**Background**

Machinists and fitters measure turned and milled parts at the bench many times a day. They need a hand-held vernier caliper for work up to 150 mm that needs no battery. It measures in four ways: outside, inside, depth and step. The user sets it with one thumb, can lock it, takes it off the work and reads it.

**Goals**

- Measure up to 150 mm in all four ways, reading to 0.02 mm.
- Keep the error within 0.03 mm at 20 °C, with up to 10 N of measuring force at the jaws.
- Take round bar up to 70 mm in diameter, bores from 10 mm, and depths in holes from 5 mm.
- Slide with 2 to 8 N, and stay where it is let go.
- When locked with 0.05 N·m from the fingers, hold the setting against 10 N.
- Use one zero for all four ways of measuring. The user can reset it with a screwdriver.

**Constraints**

- Volume: 50,000 a year.
- Shut, it fits a case pocket 260 mm long and 90 mm wide.
- Mass: 180 g at most.
- The vernier's reading edge stands no more than 0.3 mm above the main scale, as caliper standards allow.
- Every measuring face has a hardness of at least 45 HRC.
- A thumb's full push of 50 N, with the outside jaws shut on work, does no damage.
- With the head gripped, 50 N pressed flat across the tail leaves no permanent bend.
- The moving part cannot run off the end in use.
- It meets coolant, swarf and damp hands. The user wipes and oils it after work.

The designer's answer:

**What the 0.03 mm has to cover**

The jaws reach well below the scale, so any tilt of the slider is an error at their tips. Bar of 70 mm needs 35 mm of reach. I give the outside jaws 40.5 mm from the beam's edge. The thumb pushes close to the beam while the work pushes back at the tips, so every measurement tries to cock the slider. That decides the guide.

**How long the vernier may be**

Reading to 0.02 mm takes 50 divisions. Spread over 99 mm they would be easy to read, but the slider would grow by 50 mm and the caliper to 280 mm, which is too long for the pocket. Over 49 mm each division is 0.98 mm and the slider is 54 mm long. The caliper is then 230 mm long and 78 mm over the jaw tips.

At an opening of 150 mm the vernier reaches 199 mm, so the main scale runs to 200.

**A channel closed by two strips**

A closed one-piece sleeve has fewer pieces, but a vernier cut into it cannot be moved. Resetting zero would mean grinding a jaw. I use an open channel round the beam's back and edges, closed by two screwed strips. The lower strip is the vernier plate. Its 1.9 mm holes on M1.6 screws let it shift 0.15 mm each way.

The plate is bevelled to a 0.15 mm edge. With 0.07 mm of play below it, the edge's top stands 0.22 mm above the main scale.

**Keeping the jaws square**

A plain sliding fit with 0.05 mm of clearance could tilt by 0.05 × 43.9 / 54 = 0.04 mm at the tips, which lie 43.9 mm from the vernier's reading edge. That alone breaks the limit. Instead, a waved phosphor bronze leaf, the gib, presses on the beam's upper edge. It seats the lower edge on two pads, each about 6 mm long, at the ends of the slider.

I estimate the gib's force at 15 N, still to be tested. It acts 27 mm from the rear end of the slider, so it resists 15 × 27 = 405 N·mm of tilting.

- 10 N at the outside tips, 33.5 mm from the thumb, gives 335 N·mm. The pads stay seated.
- 10 N at the inside tips, 44.5 mm from the thumb, gives 445 N·mm. The front pad lifts.

Two M2 set screws therefore back the gib's feet with 0.4 × 20 / 360 = 0.022 mm of play, or 0.032 mm where the beam is 0.01 mm narrower. The inside tips lie 34.1 mm from the reading edge, so the screws limit the error from tilt to 0.032 × 34.1 / 47 = 0.023 mm.

**Drag and lock**

The 15 N acts on two sliding faces. The drag is 2 × 15 × 0.11 = 3.3 N oiled and 2 × 15 × 0.2 = 6 N dry.

The M2.5 lock screw presses the same gib onto the beam, and the gib keeps its tip off the beam's edge. The clamp force is about 50 N·mm / 0.4 mm = 125 N, where 0.4 mm covers thread slope and friction. It holds 2 × 125 × 0.11 = 27 N. The head stays 0.68 mm clear of the rail, so its force goes into the clamp.

**Inside jaws, step and depth**

The fixed inside jaw stands on the beam. The moving one stands on the slider's floor, which runs on behind the beam's head. The two pass each other with a 0.1 mm gap, and their edges coincide at zero. The head ends of floor and beam form the step faces.

A 3.6 × 0.91 mm rod, riveted to the floor, runs in a groove in the beam's back. It leaves the tail by the amount the jaws open.

**A beam that is hard before it is graduated**

50 N across the tail, 215 mm from the head, gives 50 × 215 / 20.9 = 514 MPa at the wheel run-outs beside the head. Soft mild steel would stay bent. A 4 mm beam, with jaws to match, would add nearly 40 g and break the mass limit. So the beam is 3 mm spring steel.

Quenching it after engraving could change the scale's length by some 0.1 mm in 150, an estimate. I therefore use strip supplied at 44 HRC. It is laser cut and milled. Its measuring faces need 45 HRC, so the head and the last 3 mm of the tail are then induction hardened, to 52 HRC. Only after that is the beam ground and engraved, so this heat cannot move a line. Matt hard chrome finishes it. There are no threads in this hard steel: the end stop's screws pass through the beam into a tapped plate behind it.

**Making the other pieces at 50,000 a year**

- **Slider:** stainless 420, blanked, then milled, drilled and tapped while soft. It is hardened through to 53 HRC between plates, ground and satin chromed. The channel is open at both ends for the cutter and wheel.
- **Upper strip and vernier plate:** DC01, blanked, bevelled and counterbored, with chrome over nickel. The vernier's ticks are engraved in the same set-up as its bevel.
- **Gib:** blanked and formed from spring-hard bronze, with 0.8 mm inner bend radii.
- **Depth rod:** stainless 420, blanked and countersunk while soft, then hardened to 53 HRC between plates like the slider. Hard 301 strip would need no quench, but its tip would have only about 44 HRC.
- **Lock screw and thumb grip:** cold headed from C10C. The screw's thread is rolled and its flutes are milled. The grip's dome is stepped so that it leaves the die.
- **Stop plate:** DC01, blanked, drilled, tapped and nickel plated.

Bought parts are six M1.6 × 3 and two M2 × 4 slotted screws, two M2 × 4 set screws and two 1.2 mm rivets.

**Assembly, with the last grinding in it**

1. Press the grip into the slider, rivet on the depth rod and hook the gib over the upper rail.
2. Lay the beam into the channel. Its back chamfer presses the gib aside.
3. Screw on both strips, the vernier plate lightly.
4. Where the beam runs tightest, turn each set screw in until it bears, then back 20 degrees. Fit the lock screw.
5. Grind the outside faces as a pair. Locked shut, grind both step faces in one pass, and tail and rod tip in another. Locked on a gauge block, grind the knife edges to its size.
6. Wash and oil, set the vernier to zero and tighten it. Fit the stop plate.

**Check against the brief**

- **Range and reading:** met. The stroke is 152.3 mm, with 50 divisions over 49 mm.
- **Error within 0.03 mm:** not shown yet, and to be tested. Tilt can take 0.023 mm. The bending of beam and jaws under 10 N and the errors of scale and grinding must be worked out and added before release. If the sum is too large, the set screws need less play. In a 10 mm bore the knife edges' flats make the reading about 0.012 mm small.
- **70 mm bar, 10 mm bores, 5 mm holes:** met. Reach is 40.5 mm, each inside jaw is 6.6 mm wide, and the rod is 3.7 mm across its corners.
- **Sliding force:** met by calculation, 3.3 to 6 N against 2 to 8, provided the gib gives its estimated 15 N. The moving parts weigh about 0.6 N, so the slider stays put.
- **Lock:** met by calculation, 27 N against 10.
- **One zero for four ways:** to be tested. It rests on the paired grinding.
- **Zero reset by screwdriver:** met, 0.15 mm each way.
- **Pocket:** met, 230 × 78 mm in 260 × 90.
- **Mass:** met, about 150 g against 180 (beam 90, slider 39, strips 9, the rest 11).
- **Reading edge:** met, 0.22 mm, or 0.27 with all tolerances against it, where 0.3 is allowed.
- **Hardness:** met. The beam's measuring faces, at head and tail, have 52 HRC, and those of the slider and the rod 53, against 45. Before release, a trial must show that the thin rod stays straight when it is hardened.
- **50 N thumb push:** met by calculation. The jaws see 50 × 11.5 / 17 = 34 MPa where their tip bevels begin, against over 1,000 for the hardened steel, and the grip's peg about 150 MPa, against about 300 for headed C10C.
- **50 N across the tail:** to be tested. The beam sees 514 MPa against about 1,200, but as it bends it also loads the slider's strips and their screws. That load must be worked out before release.
- **Slider cannot run off:** met. Its floor meets the stop plate.
- **Coolant and damp:** met only with the oiling the brief allows. The beam's ground measuring faces are bare carbon steel and will rust without it.
- **Swarf:** to be tested. Fine chips can enter the channel's open ends.
- **50,000 a year:** open until the cycle time of the paired grinding is worked out.

Other trade-offs remain. On a wide flat face, the lock screw's head limits the inside jaws to about 11 mm of depth, although they stand 16.5 mm above their shoulder. At full reach the depth rod can bow under about 5 N, so it needs a light touch. The corners at the foot of the slider's rails stay sharp to clear beam and gib, so the slider gets a mild air quench.

design.py (build123d, millimetres) builds the pieces and their assembly, and ends with product, the parts list, where each made piece names the folder of its shop programs. Its other words: bodies: what moves as one, the first standing still; joins: how the copies of a body hold; joints: a tree, each at 0 in the pose drawn; after: joints that move first; holds_by: the pair that keeps a setting, or hand, or load; flexible: thin and springy; stops: copies that meet at the end of a range; order: each copy with the way it comes from, and how far; show: about six seconds of the product at work; stands: false if it is held, hung or bolted down; set: formed after fitting; comes_out: pulls right out; yearly: how many are made in a year; spec: the ratings, loads, sizes and flows of such a product; tolerances: datums, sizes and fits that matter, by piece.

FILE: design.py
"""Vernier caliper, 0 to 150 mm, reading to 0.02 mm. It lies shut, face up; x runs from the head end, y from the beam's middle."""
from math import cos, radians, sin, tan

from build123d import *


# Beam
BEAM_L, BEAM_W = 230, 16
BEAM_T = 3
BAND_W = 13  # raised band that carries the scale
JAW_T = 2.7  # jaws and beam edges, below the band
UNDERCUT_W, UNDERCUT_DEEP = 2, 0.8  # run-out for the wheel at the head end of both guide edges
BACK_CHAMFER = 0.4  # clears the corners of the slider's channel, and leads the beam in past the gib
GROOVE_X, GROOVE_W, GROOVE_DEEP = 54, 4.2, 1.1  # for the depth rod, in the back

# Outside jaws, alike about the line on which they shut
JAW_X, JAW_TIP_Y = 14.6, -48.5
JAW_KNEE, JAW_KNEE_Y, JAW_KNEE_R = 6.2, -45.3, 3
JAW_RELIEF, JAW_RELIEF_Y = 0.6, -19.5
TIP_Y, TIP_ANGLE = -37, 11
TIP_LAND = 0.7  # bevelled on both faces

# Inside jaws, alike about the line on which their edges cross
KNIFE_X, KNIFE_TIP_Y = 8, 29.5
KNIFE_BACK_Y, KNIFE_BACK_R = 22, 22
KNIFE_W = JAW_X - KNIFE_X
KNIFE_RELIEF, KNIFE_Y = 0.4, 18.5
KNIFE_BEVEL_Y, KNIFE_ANGLE = 17.8, 40  # the bevel runs out in the relief
KNIFE_LAND = 0.2
CORNER_R = 0.5  # for the blanking punch

# Scales
ZERO_X, SCALE_L = 17.5, 200
SCALE_TICKS = (4.7, 5.5, 6.6)  # lengths at 1, 5 and 10 mm
VERNIER_STEPS, VERNIER_L = 50, 49
VERNIER_TICKS = (2, 2.8)  # lengths at 0.02 and 0.1 mm
TICK_DEEP, TICK_ANGLE = 0.12, 60  # lines 0.13 wide when plated

# Slider
SLIDER_X, SLIDER_L, SLIDER_HALF = JAW_X + JAW_RELIEF, 54, 13
SLIDER_MID, SLIDER_END = SLIDER_X + SLIDER_L / 2, SLIDER_X + SLIDER_L
FLOOR_T, PLAY = 1.5, 0.07  # the beam's chrome takes 0.02 of the play
HEAD_GAP = 0.1  # ahead of the rails the floor is lower, so that the inside jaws pass each other
SLIDER_T = FLOOR_T + BEAM_T + PLAY
ROOT_R = 2.5  # on both sides of the moving jaw
FLOOR_Y = ROOT_R - BEAM_W / 2  # ahead of the jaw, floor and fillet stay behind the beam, so that work goes in to its edge
BACK_STEP_Y = -15.5  # beyond it the moving jaw is as thin as the fixed one
RAIL_Y, RAIL_L = 9, 52  # upper rail, set back for the gib and its hooks
PAD_L, PAD_HIGH, PAD_R = 8, 0.3, 6  # two guide pads on the lower rail

# Upper strip and vernier plate, and their M1.6 screws
STRIP_W, STRIP_BEVEL = 8.4, 4.5
STRIP_T, STRIP_LAND = 1.7, 0.45
VERNIER_LAND = 0.15  # a thin reading edge against parallax, 0.22 above the main scale
VERNIER_BLEND = 3  # from its bevel into its face
SCREW_PITCH, UPPER_ROW_Y, LOWER_ROW_Y = 23, 11, -10.5
STRIP_SCREW = dict(d=1.6, pitch=0.35, length=3, head=2.5, high=0.9, slot=0.4)
STRIP_SINK = 2.8
STRIP_HOLE, STRIP_SINK_DEEP = 1.9, 0.9  # the play lets the vernier be set to zero
STRIP_TAP_DEEP, STRIP_DRILL_DEEP = 2.9, 3.5

# Gib: a bronze leaf that lies on the beam with its middle and its two feet, and on the rail between them
GIB_T, GIB_W, GIB_R = 0.38, 2.7, 0.8
GIB_FLAT, GIB_CREST, GIB_FOOT, GIB_HOOK_Y = 8, 11.5, 19, 11.5
HOOK_PLAY = 0.3  # room at each end of the rail
GIB_PRELOAD = 0.25  # free, its crests stand so much higher: 15 N on the chromed beam, a drag of 3 to 6 N

# Two ISO 4026 set screws, sunk in the upper rail, back the gib's feet, so that a firm thumb cannot cock the slider
GIB_SCREW = dict(d=2, pitch=0.4, length=4, key=0.9, socket=1.5)
GIB_SCREW_PITCH, GIB_SCREW_Z = 40, 2.7
GIB_PLAY = 0.02  # each is turned in until it bears, and back by 20 degrees

# Lock screw
LOCK_X = 39.7
LOCK_HEAD, LOCK_HIGH, LOCK_CHAMFER = 7, 4.8, 0.7
LOCK_FLUTES, FLUTE_D, FLUTE_DEEP = 16, 1.2, 0.3
FLUTE_RING = (LOCK_HEAD + FLUTE_D) / 2 - FLUTE_DEEP
LOCK_D, LOCK_PITCH, LOCK_L, LOCK_Z = 2.5, 0.45, 5.3, 2.5  # M2.5
LOCK_TAP_DEEP, LOCK_DRILL_DEEP = 5.4, 6.2
LOCK_MOUTH = 3  # countersink that clears the run-out of the screw's thread

# Thumb grip
GRIP_X, GRIP_R, GRIP_HIGH = 60.7, 4.5, 4.7
GRIP_T, GRIP_RIDGES = 4.4, range(15, 76, 6)  # ridges in degrees round the dome
PEG_D, PEG_L = 2.51, 2.6  # as headed
PEG_HOLE, PEG_HOLE_DEEP, PEG_MOUTH = 2.5, 2.9, 2.8  # reamed and countersunk
PEG_DRILL, PEG_DRILL_DEEP = 2.4, 3.4

# Depth rod and its countersunk rivets
ROD_X, ROD_W, ROD_T = 57, 3.6, 0.91
ROD_TIP_L, ROD_TIP_W = 6, 2
RIVET_XS, RIVET_HEAD = (60, 66), 2.1
RIVET_D = 1.3  # the holes, which the 1.2 rivets swell to fill

# End stop, and its M2 screws
STOP_X, STOP_PITCH = 225, 9
STOP_L, STOP_W, STOP_T, STOP_R = 7, 15.5, 2.66, 1.5
STOP_SCREW = dict(d=2, pitch=0.4, length=4, head=3, high=1.1, slot=0.5)
STOP_SINK = 3.2
STOP_HOLE, STOP_SINK_DEEP = 2.2, 1.3
STROKE = STOP_X - STOP_L / 2 - SLIDER_END

EDGE_Y = BEAM_W / 2
SCREW_XS = [SLIDER_MID + k * SCREW_PITCH for k in (-1, 0, 1)]
STRIP_SCREWS = [(x, y) for y in (UPPER_ROW_Y, LOWER_ROW_Y) for x in SCREW_XS]
GIB_SCREW_XS = (SLIDER_MID - GIB_SCREW_PITCH / 2, SLIDER_MID + GIB_SCREW_PITCH / 2)
STOP_YS = (-STOP_PITCH / 2, STOP_PITCH / 2)
UP, DOWN = (Align.CENTER, Align.CENTER, Align.MIN), (Align.CENTER, Align.CENTER, Align.MAX)


def outside_jaw(side):
    """Corners (x, y, radius) of an outside jaw, from its back round the tip to its relief. side: -1 fixed, 1 moving."""
    return [(JAW_X + side * JAW_KNEE, JAW_KNEE_Y, JAW_KNEE_R), (JAW_X, JAW_TIP_Y, 0), (JAW_X, JAW_RELIEF_Y, 0),
            (JAW_X + side * JAW_RELIEF, JAW_RELIEF_Y + JAW_RELIEF, 0)]


def inside_jaw(side):
    """Corners of an inside jaw, from its back round the tip to the shoulder. side: 1 fixed, -1 moving."""
    relief_x = KNIFE_X + side * KNIFE_RELIEF
    return [(KNIFE_X + side * KNIFE_W, KNIFE_BACK_Y, KNIFE_BACK_R), (KNIFE_X, KNIFE_TIP_Y, 0), (KNIFE_X, KNIFE_Y, 0),
            (relief_x, KNIFE_Y - KNIFE_RELIEF, 0), (relief_x, SLIDER_HALF, CORNER_R)]


UNDERCUTS = [(JAW_X - JAW_RELIEF + UNDERCUT_W / 2, -1), (JAW_X + UNDERCUT_W / 2, 1)]  # x, side of the beam
BEAM_OUTLINE = [(0, -SLIDER_HALF, 0), *outside_jaw(-1), (JAW_X - JAW_RELIEF, -EDGE_Y, 0), (BEAM_L, -EDGE_Y, 0),
                (BEAM_L, EDGE_Y, 0), (JAW_X, EDGE_Y, 0), *inside_jaw(1), (0, SLIDER_HALF, 0)]
SLIDER_OUTLINE = [(0, FLOOR_Y, 0), (SLIDER_X, FLOOR_Y, ROOT_R), *outside_jaw(1)[::-1], (2 * JAW_X, -SLIDER_HALF, ROOT_R),
                  (SLIDER_END, -SLIDER_HALF, CORNER_R), (SLIDER_END, SLIDER_HALF, CORNER_R), *inside_jaw(-1)[::-1],
                  (KNIFE_X - KNIFE_W, SLIDER_HALF, CORNER_R), (0, SLIDER_HALF, 0)]
ROD_L = BEAM_L - ROD_X
ROD_OUTLINE = [(0, -ROD_W / 2, CORNER_R), (ROD_L, -ROD_W / 2, 0), (ROD_L, ROD_TIP_W - ROD_W / 2, 0),
               (ROD_L - ROD_TIP_L, ROD_TIP_W - ROD_W / 2, 2 * CORNER_R), (ROD_L - ROD_TIP_L - ROD_TIP_W, ROD_W / 2, 2 * CORNER_R), (0, ROD_W / 2, CORNER_R)]


def tip_bevels(side, back_z):
    """Bevels of an outside jaw: edge x, side of the metal, y from and to, z of the land, angle (negative on the back)."""
    middle = back_z + JAW_T / 2
    return [(JAW_X, side, JAW_TIP_Y - 1, TIP_Y, middle + face * TIP_LAND / 2, face * TIP_ANGLE) for face in (1, -1)]


BEAM_BEVELS = [*tip_bevels(-1, 0), (KNIFE_X, 1, KNIFE_BEVEL_Y, KNIFE_TIP_Y + 1, KNIFE_LAND, KNIFE_ANGLE)]
SLIDER_BEVELS = [*tip_bevels(1, FLOOR_T), (KNIFE_X, -1, KNIFE_BEVEL_Y, KNIFE_TIP_Y + 1, FLOOR_T - HEAD_GAP - KNIFE_LAND, -KNIFE_ANGLE)]

HOOK_X = RAIL_L / 2 + HOOK_PLAY + GIB_T / 2
GIB_Y = EDGE_Y + GIB_T / 2
GIB_HALF = [(GIB_FLAT / 2, GIB_Y), (GIB_CREST, RAIL_Y - GIB_T / 2), (GIB_FOOT, GIB_Y), (HOOK_X, GIB_Y), (HOOK_X, GIB_HOOK_Y)]
GIB_PATH = [(-x, y) for x, y in GIB_HALF[::-1]] + GIB_HALF  # middle of the leaf, from hook to hook


def outline(corners):
    with BuildSketch() as sketch:
        Polygon(*[(x, y) for x, y, _ in corners], align=None)
        for x, y, radius in corners:
            if radius:
                fillet(sketch.vertices().sort_by_distance((x, y))[0], radius)
    return sketch.sketch


def bevel(x, side, y0, y1, z, angle):
    """The wedge that the wheel takes off a jaw."""
    far_z = z + JAW_X * tan(radians(angle))
    with BuildPart() as wedge:
        with BuildSketch(Plane.XZ.offset(-y1)):
            Polygon((x, z), (x + side * JAW_X, far_z), (x, far_z), align=None)
        extrude(amount=y1 - y0, dir=(0, -1, 0))
    return wedge.part


def ticks(face, xs, lengths):
    """V-shaped graduations that run along a face's y from its origin."""
    half = TICK_DEEP * tan(radians(TICK_ANGLE / 2))
    with BuildPart() as cuts:
        for length in set(lengths):
            with BuildSketch(Plane(face.origin, face.x_dir, -face.y_dir)):
                with Locations([(x, 0) for x, own in zip(xs, lengths) if own == length]):
                    Polygon((0, -TICK_DEEP), (2 * half, TICK_DEEP), (-2 * half, TICK_DEEP), align=None)
            extrude(amount=-length)
    return cuts.part


def blind_hole(d, deep, finished_d, finished_deep):
    """A drilled hole down from z = 0, tapped or reamed over a part of its depth."""
    with BuildPart() as hole:
        Cylinder(d / 2, deep, align=DOWN)
        with Locations((0, 0, -deep)):
            Cone(0, d / 2, d / 2 / tan(radians(70)), align=DOWN)
        Cylinder(finished_d / 2, finished_deep, align=DOWN)
    return hole.part


def make_beam():
    with BuildPart() as beam:
        extrude(outline(BEAM_OUTLINE), JAW_T)
        Box(BEAM_L, BAND_W, BEAM_T, align=(Align.MIN, Align.CENTER, Align.MIN))
        with BuildSketch():
            with Locations([(x, side * (EDGE_Y - UNDERCUT_DEEP + UNDERCUT_W)) for x, side in UNDERCUTS]):
                SlotOverall(2 * UNDERCUT_W, UNDERCUT_W, rotation=90)
        extrude(amount=BEAM_T, mode=Mode.SUBTRACT)
        chamfer(beam.edges().filter_by(Axis.X).group_by(Axis.Z)[0].sort_by(SortBy.LENGTH)[-2:], BACK_CHAMFER)
        with BuildSketch():
            with Locations((BEAM_L, 0)):
                SlotOverall(2 * (BEAM_L - GROOVE_X), GROOVE_W)
        extrude(amount=GROOVE_DEEP, mode=Mode.SUBTRACT)
        with Locations([(STOP_X, y, BEAM_T) for y in STOP_YS]):
            CounterBoreHole(STOP_HOLE / 2, STOP_SINK / 2, STOP_SINK_DEEP)
        add([bevel(*sizes) for sizes in BEAM_BEVELS], mode=Mode.SUBTRACT)
        marks = range(SCALE_L + 1)
        lengths = [SCALE_TICKS[(mm % 5 == 0) + (mm % 10 == 0)] for mm in marks]
        add(ticks(Plane((ZERO_X, -BAND_W / 2, BEAM_T)), marks, lengths), mode=Mode.SUBTRACT)
    return beam.part


def make_slider():
    with BuildPart() as slider:
        extrude(outline(SLIDER_OUTLINE), SLIDER_T)
        # Channel, and room for the beam's head: only the two rails and the outside jaw stay above the floor
        with BuildSketch(Plane.XY.offset(FLOOR_T)):
            Rectangle(BEAM_L, BEAM_L)
            with Locations((SLIDER_MID, RAIL_Y)):
                Rectangle(RAIL_L, 2 * (SLIDER_HALF - RAIL_Y), align=(Align.CENTER, Align.MIN), mode=Mode.SUBTRACT)
            with Locations((SLIDER_X, -EDGE_Y)):
                Rectangle(BEAM_L, BEAM_L, align=(Align.MIN, Align.MAX), mode=Mode.SUBTRACT)
            with Locations((0, BACK_STEP_Y)):
                Rectangle(BEAM_L, BEAM_L, align=(Align.MIN, Align.MAX), mode=Mode.SUBTRACT)
            with Locations((SLIDER_MID, PAD_R - EDGE_Y - PAD_HIGH)):
                SlotCenterToCenter(SLIDER_L - 2 * PAD_L, 2 * PAD_R)
        extrude(amount=SLIDER_T, mode=Mode.SUBTRACT)
        with Locations((SLIDER_X, -SLIDER_HALF, FLOOR_T)):
            Box(BEAM_L, BEAM_L, HEAD_GAP, align=(Align.MAX, Align.MIN, Align.MAX), mode=Mode.SUBTRACT)
        # The outside jaw is thinned from both sides, to lie in the plane of the fixed one
        with Locations((0, -SLIDER_HALF, FLOOR_T + JAW_T)):
            Box(BEAM_L, BEAM_L, SLIDER_T, align=(Align.MIN, Align.MAX, Align.MIN), mode=Mode.SUBTRACT)
        with Locations((0, BACK_STEP_Y, 0)):
            Box(BEAM_L, BEAM_L, FLOOR_T, align=(Align.MIN, Align.MAX, Align.MIN), mode=Mode.SUBTRACT)
        add([bevel(*sizes) for sizes in SLIDER_BEVELS], mode=Mode.SUBTRACT)
        thread = STRIP_SCREW["d"]
        with Locations([(x, y, SLIDER_T) for x, y in STRIP_SCREWS]):
            add(blind_hole(thread - STRIP_SCREW["pitch"], STRIP_DRILL_DEEP, thread, STRIP_TAP_DEEP), mode=Mode.SUBTRACT)
        with Locations(Location((LOCK_X, SLIDER_HALF, LOCK_Z), (-90, 0, 0))):
            add(blind_hole(LOCK_D - LOCK_PITCH, LOCK_DRILL_DEEP, LOCK_D, LOCK_TAP_DEEP), mode=Mode.SUBTRACT)
            Cone(0, LOCK_MOUTH / 2, LOCK_MOUTH / 2, align=DOWN, mode=Mode.SUBTRACT)
        with Locations([Location((x, SLIDER_HALF, GIB_SCREW_Z), (-90, 0, 0)) for x in GIB_SCREW_XS]):
            Hole(GIB_SCREW["d"] / 2, SLIDER_HALF - EDGE_Y)
        with Locations(Location((GRIP_X, -SLIDER_HALF, SLIDER_T / 2), (90, 0, 0))):
            add(blind_hole(PEG_DRILL, PEG_DRILL_DEEP, PEG_HOLE, PEG_HOLE_DEEP), mode=Mode.SUBTRACT)
            Cone(0, PEG_MOUTH / 2, PEG_MOUTH / 2, align=DOWN, mode=Mode.SUBTRACT)
        with Locations([Location((x, 0, 0), (180, 0, 0)) for x in RIVET_XS]):
            CounterSinkHole(RIVET_D / 2, RIVET_HEAD / 2, FLOOR_T, 90)
    return slider.part


def bevel_slope(land):
    return (STRIP_T - land) / STRIP_BEVEL


def strip(row, land, blend=0):
    """A bevelled strip about the middle of its outer edge, reaching toward +y; its screws stand row from that edge."""
    with BuildPart() as part:
        with BuildSketch(Plane.YZ):
            add(outline([(0, 0, 0), (STRIP_W, 0, 0), (STRIP_W, land, 0), (STRIP_W - STRIP_BEVEL, STRIP_T, blend), (0, STRIP_T, 0)]))
        extrude(amount=SLIDER_L / 2, both=True)
        with Locations([(x - SLIDER_MID, row, STRIP_T) for x in SCREW_XS]):
            CounterBoreHole(STRIP_HOLE / 2, STRIP_SINK / 2, STRIP_SINK_DEEP)
    return part.part


def make_upper_strip():
    return strip(SLIDER_HALF - UPPER_ROW_Y, STRIP_LAND)


def make_vernier_plate():
    with BuildPart() as plate:
        add(strip(SLIDER_HALF + LOWER_ROW_Y, VERNIER_LAND, VERNIER_BLEND))
        marks = range(VERNIER_STEPS + 1)
        slope = Plane((ZERO_X - SLIDER_MID, STRIP_W, VERNIER_LAND), (-1, 0, 0), (0, bevel_slope(VERNIER_LAND), 1))
        add(ticks(slope, [-k * VERNIER_L / VERNIER_STEPS for k in marks], [VERNIER_TICKS[k % 5 == 0] for k in marks]), mode=Mode.SUBTRACT)
    return plate.part


def make_gib():
    with BuildPart() as gib:
        with BuildSketch():
            with BuildLine():
                FilletPolyline(*GIB_PATH, radius=GIB_R + GIB_T / 2)
                offset(amount=GIB_T / 2, side=Side.BOTH)
            make_face()
            split(bisect_by=Plane.XZ.offset(-GIB_HOOK_Y))
        extrude(amount=GIB_W)
    return gib.part


def make_depth_rod():
    with BuildPart() as rod:
        extrude(outline(ROD_OUTLINE), ROD_T)
        with Locations([(x - ROD_X, 0, ROD_T) for x in RIVET_XS]):
            CounterSinkHole(RIVET_D / 2, RIVET_HEAD / 2, ROD_T, 90)
    return rod.part


def make_stop_plate():
    with BuildPart() as plate:
        with BuildSketch():
            RectangleRounded(STOP_L, STOP_W, STOP_R)
            with Locations([(0, y) for y in STOP_YS]):
                Circle(STOP_SCREW["d"] / 2, mode=Mode.SUBTRACT)
        extrude(amount=STOP_T)
    return plate.part


def make_lock_screw():
    with BuildPart() as screw:
        Cylinder(LOCK_HEAD / 2, LOCK_HIGH, align=UP)
        chamfer(screw.edges().filter_by(GeomType.CIRCLE), LOCK_CHAMFER)
        with PolarLocations(FLUTE_RING, LOCK_FLUTES):
            Cylinder(FLUTE_D / 2, LOCK_HIGH, align=UP, mode=Mode.SUBTRACT)
        Cylinder(LOCK_D / 2, LOCK_L, align=DOWN)
        chamfer(screw.edges().group_by(Axis.Z)[0], LOCK_PITCH / 2)
    return screw.part


def on_dome(angles):
    """Points (r, z) of the thumb grip's dome."""
    return [(GRIP_R * cos(radians(angle)), GRIP_HIGH - GRIP_R + GRIP_R * sin(radians(angle))) for angle in angles]


GRIP_CRESTS = on_dome(GRIP_RIDGES)
GRIP_STEPS = [point for (_, z), (r, top) in zip(GRIP_CRESTS, GRIP_CRESTS[1:]) for point in ((r, z), (r, top))]


def make_thumb_grip():
    with BuildPart() as grip:
        with BuildSketch(Plane.XZ):
            with BuildLine():
                Polyline((0, GRIP_HIGH), (0, 0), (GRIP_R, 0), (GRIP_R, GRIP_HIGH - GRIP_R))
                RadiusArc((GRIP_R, GRIP_HIGH - GRIP_R), GRIP_CRESTS[0], -GRIP_R)
                Polyline(GRIP_CRESTS[0], *GRIP_STEPS)
                RadiusArc(GRIP_CRESTS[-1], (0, GRIP_HIGH), -GRIP_R)
            make_face()
        revolve()
        Box(4 * GRIP_R, GRIP_T, 4 * GRIP_R, mode=Mode.INTERSECT)
        Cylinder(PEG_D / 2, PEG_L, align=DOWN)
        chamfer(grip.edges().group_by(Axis.Z)[0], 0.3)
    return grip.part


def slotted_screw(d, pitch, length, head, high, slot):
    with BuildPart() as screw:
        Cylinder(head / 2, high, align=UP)
        fillet(screw.edges().group_by(Axis.Z)[-1], high * 0.35)
        with Locations((0, 0, high)):
            Box(2 * head, slot, high, mode=Mode.SUBTRACT)
        Cylinder(d / 2, length, align=DOWN)
        chamfer(screw.edges().group_by(Axis.Z)[0], pitch * 0.6)
    return screw.part


def make_strip_screw():
    return slotted_screw(**STRIP_SCREW)


def make_stop_screw():
    return slotted_screw(**STOP_SCREW)


def make_gib_screw():
    with BuildPart() as screw:
        Cylinder(GIB_SCREW["d"] / 2, GIB_SCREW["length"], align=DOWN)
        chamfer(screw.edges().group_by(Axis.Z)[0], GIB_SCREW["pitch"] * 0.6)
        with BuildSketch():
            RegularPolygon(GIB_SCREW["key"] / 2, 6, major_radius=False)
        extrude(amount=-GIB_SCREW["socket"], mode=Mode.SUBTRACT)
    return screw.part


def make_rod_rivet():
    """As set: flush with the slider's back and with the rod."""
    grip, sunk = FLOOR_T + ROD_T, (RIVET_HEAD - RIVET_D) / 2
    with BuildPart() as rivet:
        with BuildSketch(Plane.XZ):
            Polygon((0, 0), (RIVET_HEAD / 2, 0), (RIVET_D / 2, sunk), (RIVET_D / 2, grip - sunk), (RIVET_HEAD / 2, grip), (0, grip), align=None)
        revolve()
    return rivet.part


BACK_Z = STOP_T - FLOOR_T  # the stop plate stands out behind the slider
BEAM_Z, STRIP_Z = BACK_Z + FLOOR_T, BACK_Z + SLIDER_T
LOCK_AT = (LOCK_X, EDGE_Y + GIB_T + LOCK_L, BACK_Z + LOCK_Z)  # tight on the gib
GIB_SCREW_Y = EDGE_Y + GIB_T + GIB_PLAY + GIB_SCREW["length"]

if __name__ == "__main__":
    strip_screw, stop_screw, gib_screw, rivet = make_strip_screw(), make_stop_screw(), make_gib_screw(), make_rod_rivet()
    assembly = Compound(children=[
        Location((0, 0, BEAM_Z)) * make_beam(),  # Beam-1
        Location((0, 0, BACK_Z)) * make_slider(),  # Slider-1
        Location((SLIDER_MID, SLIDER_HALF, STRIP_Z), (0, 0, 180)) * make_upper_strip(),  # Upper strip-1
        Location((SLIDER_MID, -SLIDER_HALF, STRIP_Z)) * make_vernier_plate(),  # Vernier plate-1
        Location((SLIDER_MID, 0, BEAM_Z + (BEAM_T + PLAY - GIB_W) / 2)) * make_gib(),  # Gib-1
        Location(LOCK_AT, (-90, 0, 0)) * make_lock_screw(),  # Lock screw-1
        Location((GRIP_X, -SLIDER_HALF, BACK_Z + SLIDER_T / 2), (90, 0, 0)) * make_thumb_grip(),  # Thumb grip-1
        Location((ROD_X, 0, BEAM_Z)) * make_depth_rod(),  # Depth rod-1
        Location((STOP_X, 0, BEAM_Z - STOP_T)) * make_stop_plate(),  # Stop plate-1
        *[Location((x, y, STRIP_Z + STRIP_T - STRIP_SINK_DEEP), (0, 0, -45)) * strip_screw for x, y in STRIP_SCREWS],  # Strip screw
        *[Location((STOP_X, y, BEAM_Z + BEAM_T - STOP_SINK_DEEP)) * stop_screw for y in STOP_YS],  # Stop screw
        *[Location((x, GIB_SCREW_Y, BACK_Z + GIB_SCREW_Z), (-90, 0, 0)) * gib_screw for x in GIB_SCREW_XS],  # Gib screw, thread lock
        *[Location((x, 0, BACK_Z)) * rivet for x in RIVET_XS],  # Rod rivet
    ])


def listed_thread(size, start, end, male):
    return {"male": male, "d": size["d"], "pitch": size["pitch"], "from": start, "to": end}


def bought_screw(size, finish):
    """A stock miniature screw with a small, rounded head."""
    return {"bought": "spectacle screw M{d} x {length}, head {head}, slotted, stainless".format(**size), "material": "stainless steel 304",
            "finish": finish, "grams": 0.1, "threads": [listed_thread(size, [0, 0, 0], [0, 0, -size["length"]], True)]}


SATIN = "#b2bbc5 satin chrome"
KNIFE_MID_Y = (KNIFE_Y + KNIFE_TIP_Y) / 2
LOCK_THREAD = dict(d=LOCK_D, pitch=LOCK_PITCH)
strip_screws = [f"Strip screw-{n}" for n in range(1, 7)]
gib_screws = ["Gib screw, thread lock-1", "Gib screw, thread lock-2"]
stop_screws, rivets = ["Stop screw-1", "Stop screw-2"], ["Rod rivet-1", "Rod rivet-2"]

product = {
    "name": "Vernier caliper 0-150 mm",
    "yearly": 50000,
    "stands": False,  # it is used in the hand
    "pieces": {
        "Beam": {"folder": "beam", "material": "spring steel", "finish": SATIN},
        "Slider": {"folder": "slider", "material": "stainless steel 420", "finish": SATIN,
                   "threads": [listed_thread(LOCK_THREAD, [LOCK_X, SLIDER_HALF, LOCK_Z], [LOCK_X, RAIL_Y, LOCK_Z], False)]},
        "Upper strip": {"folder": "upper_strip", "material": "steel DC01", "finish": SATIN},
        "Vernier plate": {"folder": "vernier_plate", "material": "steel DC01", "finish": "satin chrome"},
        "Gib": {"folder": "gib", "material": "phosphor bronze", "finish": "phosphor bronze", "flexible": True},
        "Lock screw": {"folder": "lock_screw", "material": "cold-heading steel C10C", "finish": "nickel",
                       "threads": [listed_thread(LOCK_THREAD, [0, 0, -LOCK_PITCH], [0, 0, -LOCK_L], True)]},
        "Thumb grip": {"folder": "thumb_grip", "material": "cold-heading steel C10C", "finish": "#45464a black chrome"},
        "Depth rod": {"folder": "depth_rod", "material": "stainless steel 420", "finish": "stainless steel"},
        "Stop plate": {"folder": "stop_plate", "material": "steel DC01", "finish": "nickel"},
        "Strip screw": bought_screw(STRIP_SCREW, "#77775f steel"),
        "Stop screw": bought_screw(STOP_SCREW, "blackened steel"),
        "Gib screw, thread lock": {"bought": "ISO4026 M{d}x{length}".format(**GIB_SCREW), "finish": "stainless steel"},
        "Rod rivet": {"bought": "countersunk solid rivet 1.2 x 3, 90 degrees, as set", "material": "stainless steel 304", "finish": "stainless steel", "grams": 0.03, "set": True},
    },
    # The gib counts as part of the slider; it is only caught by its hooks, with end play
    "bodies": {
        "beam": ["Beam-1", "Stop plate-1", *stop_screws],
        "slider": ["Slider-1", "Upper strip-1", "Vernier plate-1", "Gib-1", "Thumb grip-1", "Depth rod-1", *strip_screws, *gib_screws, *rivets],
        "lock screw": ["Lock screw-1"],
    },
    # The grip's knurled peg is pressed in; the rivets are upset into the countersinks of rod and floor
    "joins": [["Thumb grip-1", "Slider-1", "press"], *[[rivet, held, "stake"] for rivet in rivets for held in ("Depth rod-1", "Slider-1")]],
    "joints": [
        {"name": "opening", "type": "slide", "on": "beam", "moves": "slider", "at": [SLIDER_MID, 0, BEAM_Z + BEAM_T / 2], "axis": [1, 0, 0],
         "range": [0, STROKE], "after": {"lock": 180}, "holds_by": ["Gib-1", "Beam-1"]},
        {"name": "lock", "type": "screw", "on": "slider", "moves": "lock screw", "at": LOCK_AT, "axis": [0, 1, 0], "pitch": LOCK_PITCH,
         "range": [0, 360 * (SLIDER_HALF - EDGE_Y - GIB_T) / LOCK_PITCH], "comes_out": True},
    ],
    "stops": [
        {"joint": "opening", "at": 0, "between": ["Slider-1", "Beam-1"]},
        {"joint": "opening", "at": STROKE, "between": ["Slider-1", "Stop plate-1"]},
        {"joint": "lock", "at": 0, "between": ["Lock screw-1", "Gib-1"]},
    ],
    "spec": {"size": [BEAM_L, KNIFE_TIP_Y - JAW_TIP_Y, None], "grams": 150,
             # A heavy measuring force, and a thumb's full push
             "loads": [{"joint": "opening", "newtons": 10}, {"on": "Thumb grip-1", "newtons": 50, "way": [-1, 0, 0]}]},
    # Knife edges, step faces and tail are held to the outside measuring face, so that one zero serves all four ways of measuring
    "tolerances": {
        "Beam": {"datums": [[BEAM_L / 2, BAND_W / 2, 0], [BEAM_L / 2, -EDGE_Y, JAW_T / 2], [JAW_X, TIP_Y + 1, JAW_T / 2]],
                 "features": [{"at": [BEAM_L / 2, BAND_W / 4, BEAM_T], "place": 0.01}, {"at": [BEAM_L / 2, EDGE_Y, JAW_T / 2], "place": 0.01},
                              {"at": [KNIFE_X, KNIFE_MID_Y, KNIFE_LAND / 2], "place": 0.01}, {"at": [0, 0, JAW_T / 2], "place": 0.01},
                              {"at": [BEAM_L, BAND_W / 2, JAW_T / 2], "place": 0.01}]},
        "Slider": {"datums": [[SLIDER_MID, 0, FLOOR_T], [SLIDER_END - 1, -EDGE_Y, SLIDER_T - 1], [JAW_X, TIP_Y + 1, FLOOR_T + JAW_T / 2]],
                   "features": [{"at": [SLIDER_MID + PAD_L, LOWER_ROW_Y, SLIDER_T], "place": 0.01},
                                {"at": [SLIDER_MID + GIB_CREST, RAIL_Y, SLIDER_T - 1], "place": 0.02},
                                {"at": [KNIFE_X, KNIFE_MID_Y, FLOOR_T - HEAD_GAP - KNIFE_LAND / 2], "place": 0.01},
                                {"at": [0, 0, FLOOR_T / 2], "place": 0.01}, {"at": [GRIP_X, 1 - SLIDER_HALF, SLIDER_T / 2], "size": [0, 0.02]}]},
        "Vernier plate": {"features": [{"at": [SLIDER_L / 2 - 0.3, STRIP_W - 1, VERNIER_LAND + bevel_slope(VERNIER_LAND)], "place": 0.03}]},
        "Thumb grip": {"features": [{"at": [PEG_D / 2, 0, -PEG_L / 2], "size": [-0.03, 0]}]},
    },
    "order": [
        {"put": ["Slider-1"]},
        {"put": ["Thumb grip-1"], "from": [0, -1, 0], "travel": 10},
        {"put": ["Depth rod-1"], "from": [0, 0, 1], "travel": 10},  # its tip still carries its grinding stock
        {"put": rivets, "from": [0, 0, -1], "travel": 10},
        {"put": ["Gib-1"], "from": [0, 0, 1], "travel": 10},
        {"put": ["Beam-1"], "from": [0, 0, 1], "travel": 15},  # its chamfer presses the gib back
        {"put": ["Upper strip-1"], "from": [0, 0, 1], "travel": 10},
        {"put": strip_screws[:3], "from": [0, 0, 1], "travel": 10},
        {"put": ["Vernier plate-1"], "from": [0, 0, 1], "travel": 10},
        {"put": strip_screws[3:], "from": [0, 0, 1], "travel": 10},
        {"put": gib_screws, "from": [0, 1, 0], "travel": 10},  # set where the beam runs tightest
        {"put": ["Lock screw-1"], "from": [0, 1, 0], "travel": 12},
        # Now beam, slider and rod take their last grinding step together: first the outside faces; then, locked shut, both step
        # faces in one pass and tail and rod tip in another; then, locked on a gauge block, the knife edges to that block's size.
        # The caliper is washed and oiled, and the vernier plate is set to zero and tightened.
        {"put": ["Stop plate-1"], "from": [0, 0, -1], "travel": 10},
        {"put": stop_screws, "from": [0, 0, 1], "travel": 10},
    ],
    "show": [
        {"move": {"lock": 180}, "seconds": 0.6},
        {"move": {"opening": 150}, "seconds": 1.8},
        {"move": {"opening": 41.4}, "seconds": 1.4},
        {"move": {"lock": 0}, "seconds": 0.6},
        {"move": {"lock": 180}, "seconds": 0.6},
        {"move": {"opening": 0}, "seconds": 0.8},
        {"move": {"lock": 0}, "seconds": 0.5},
    ],
}
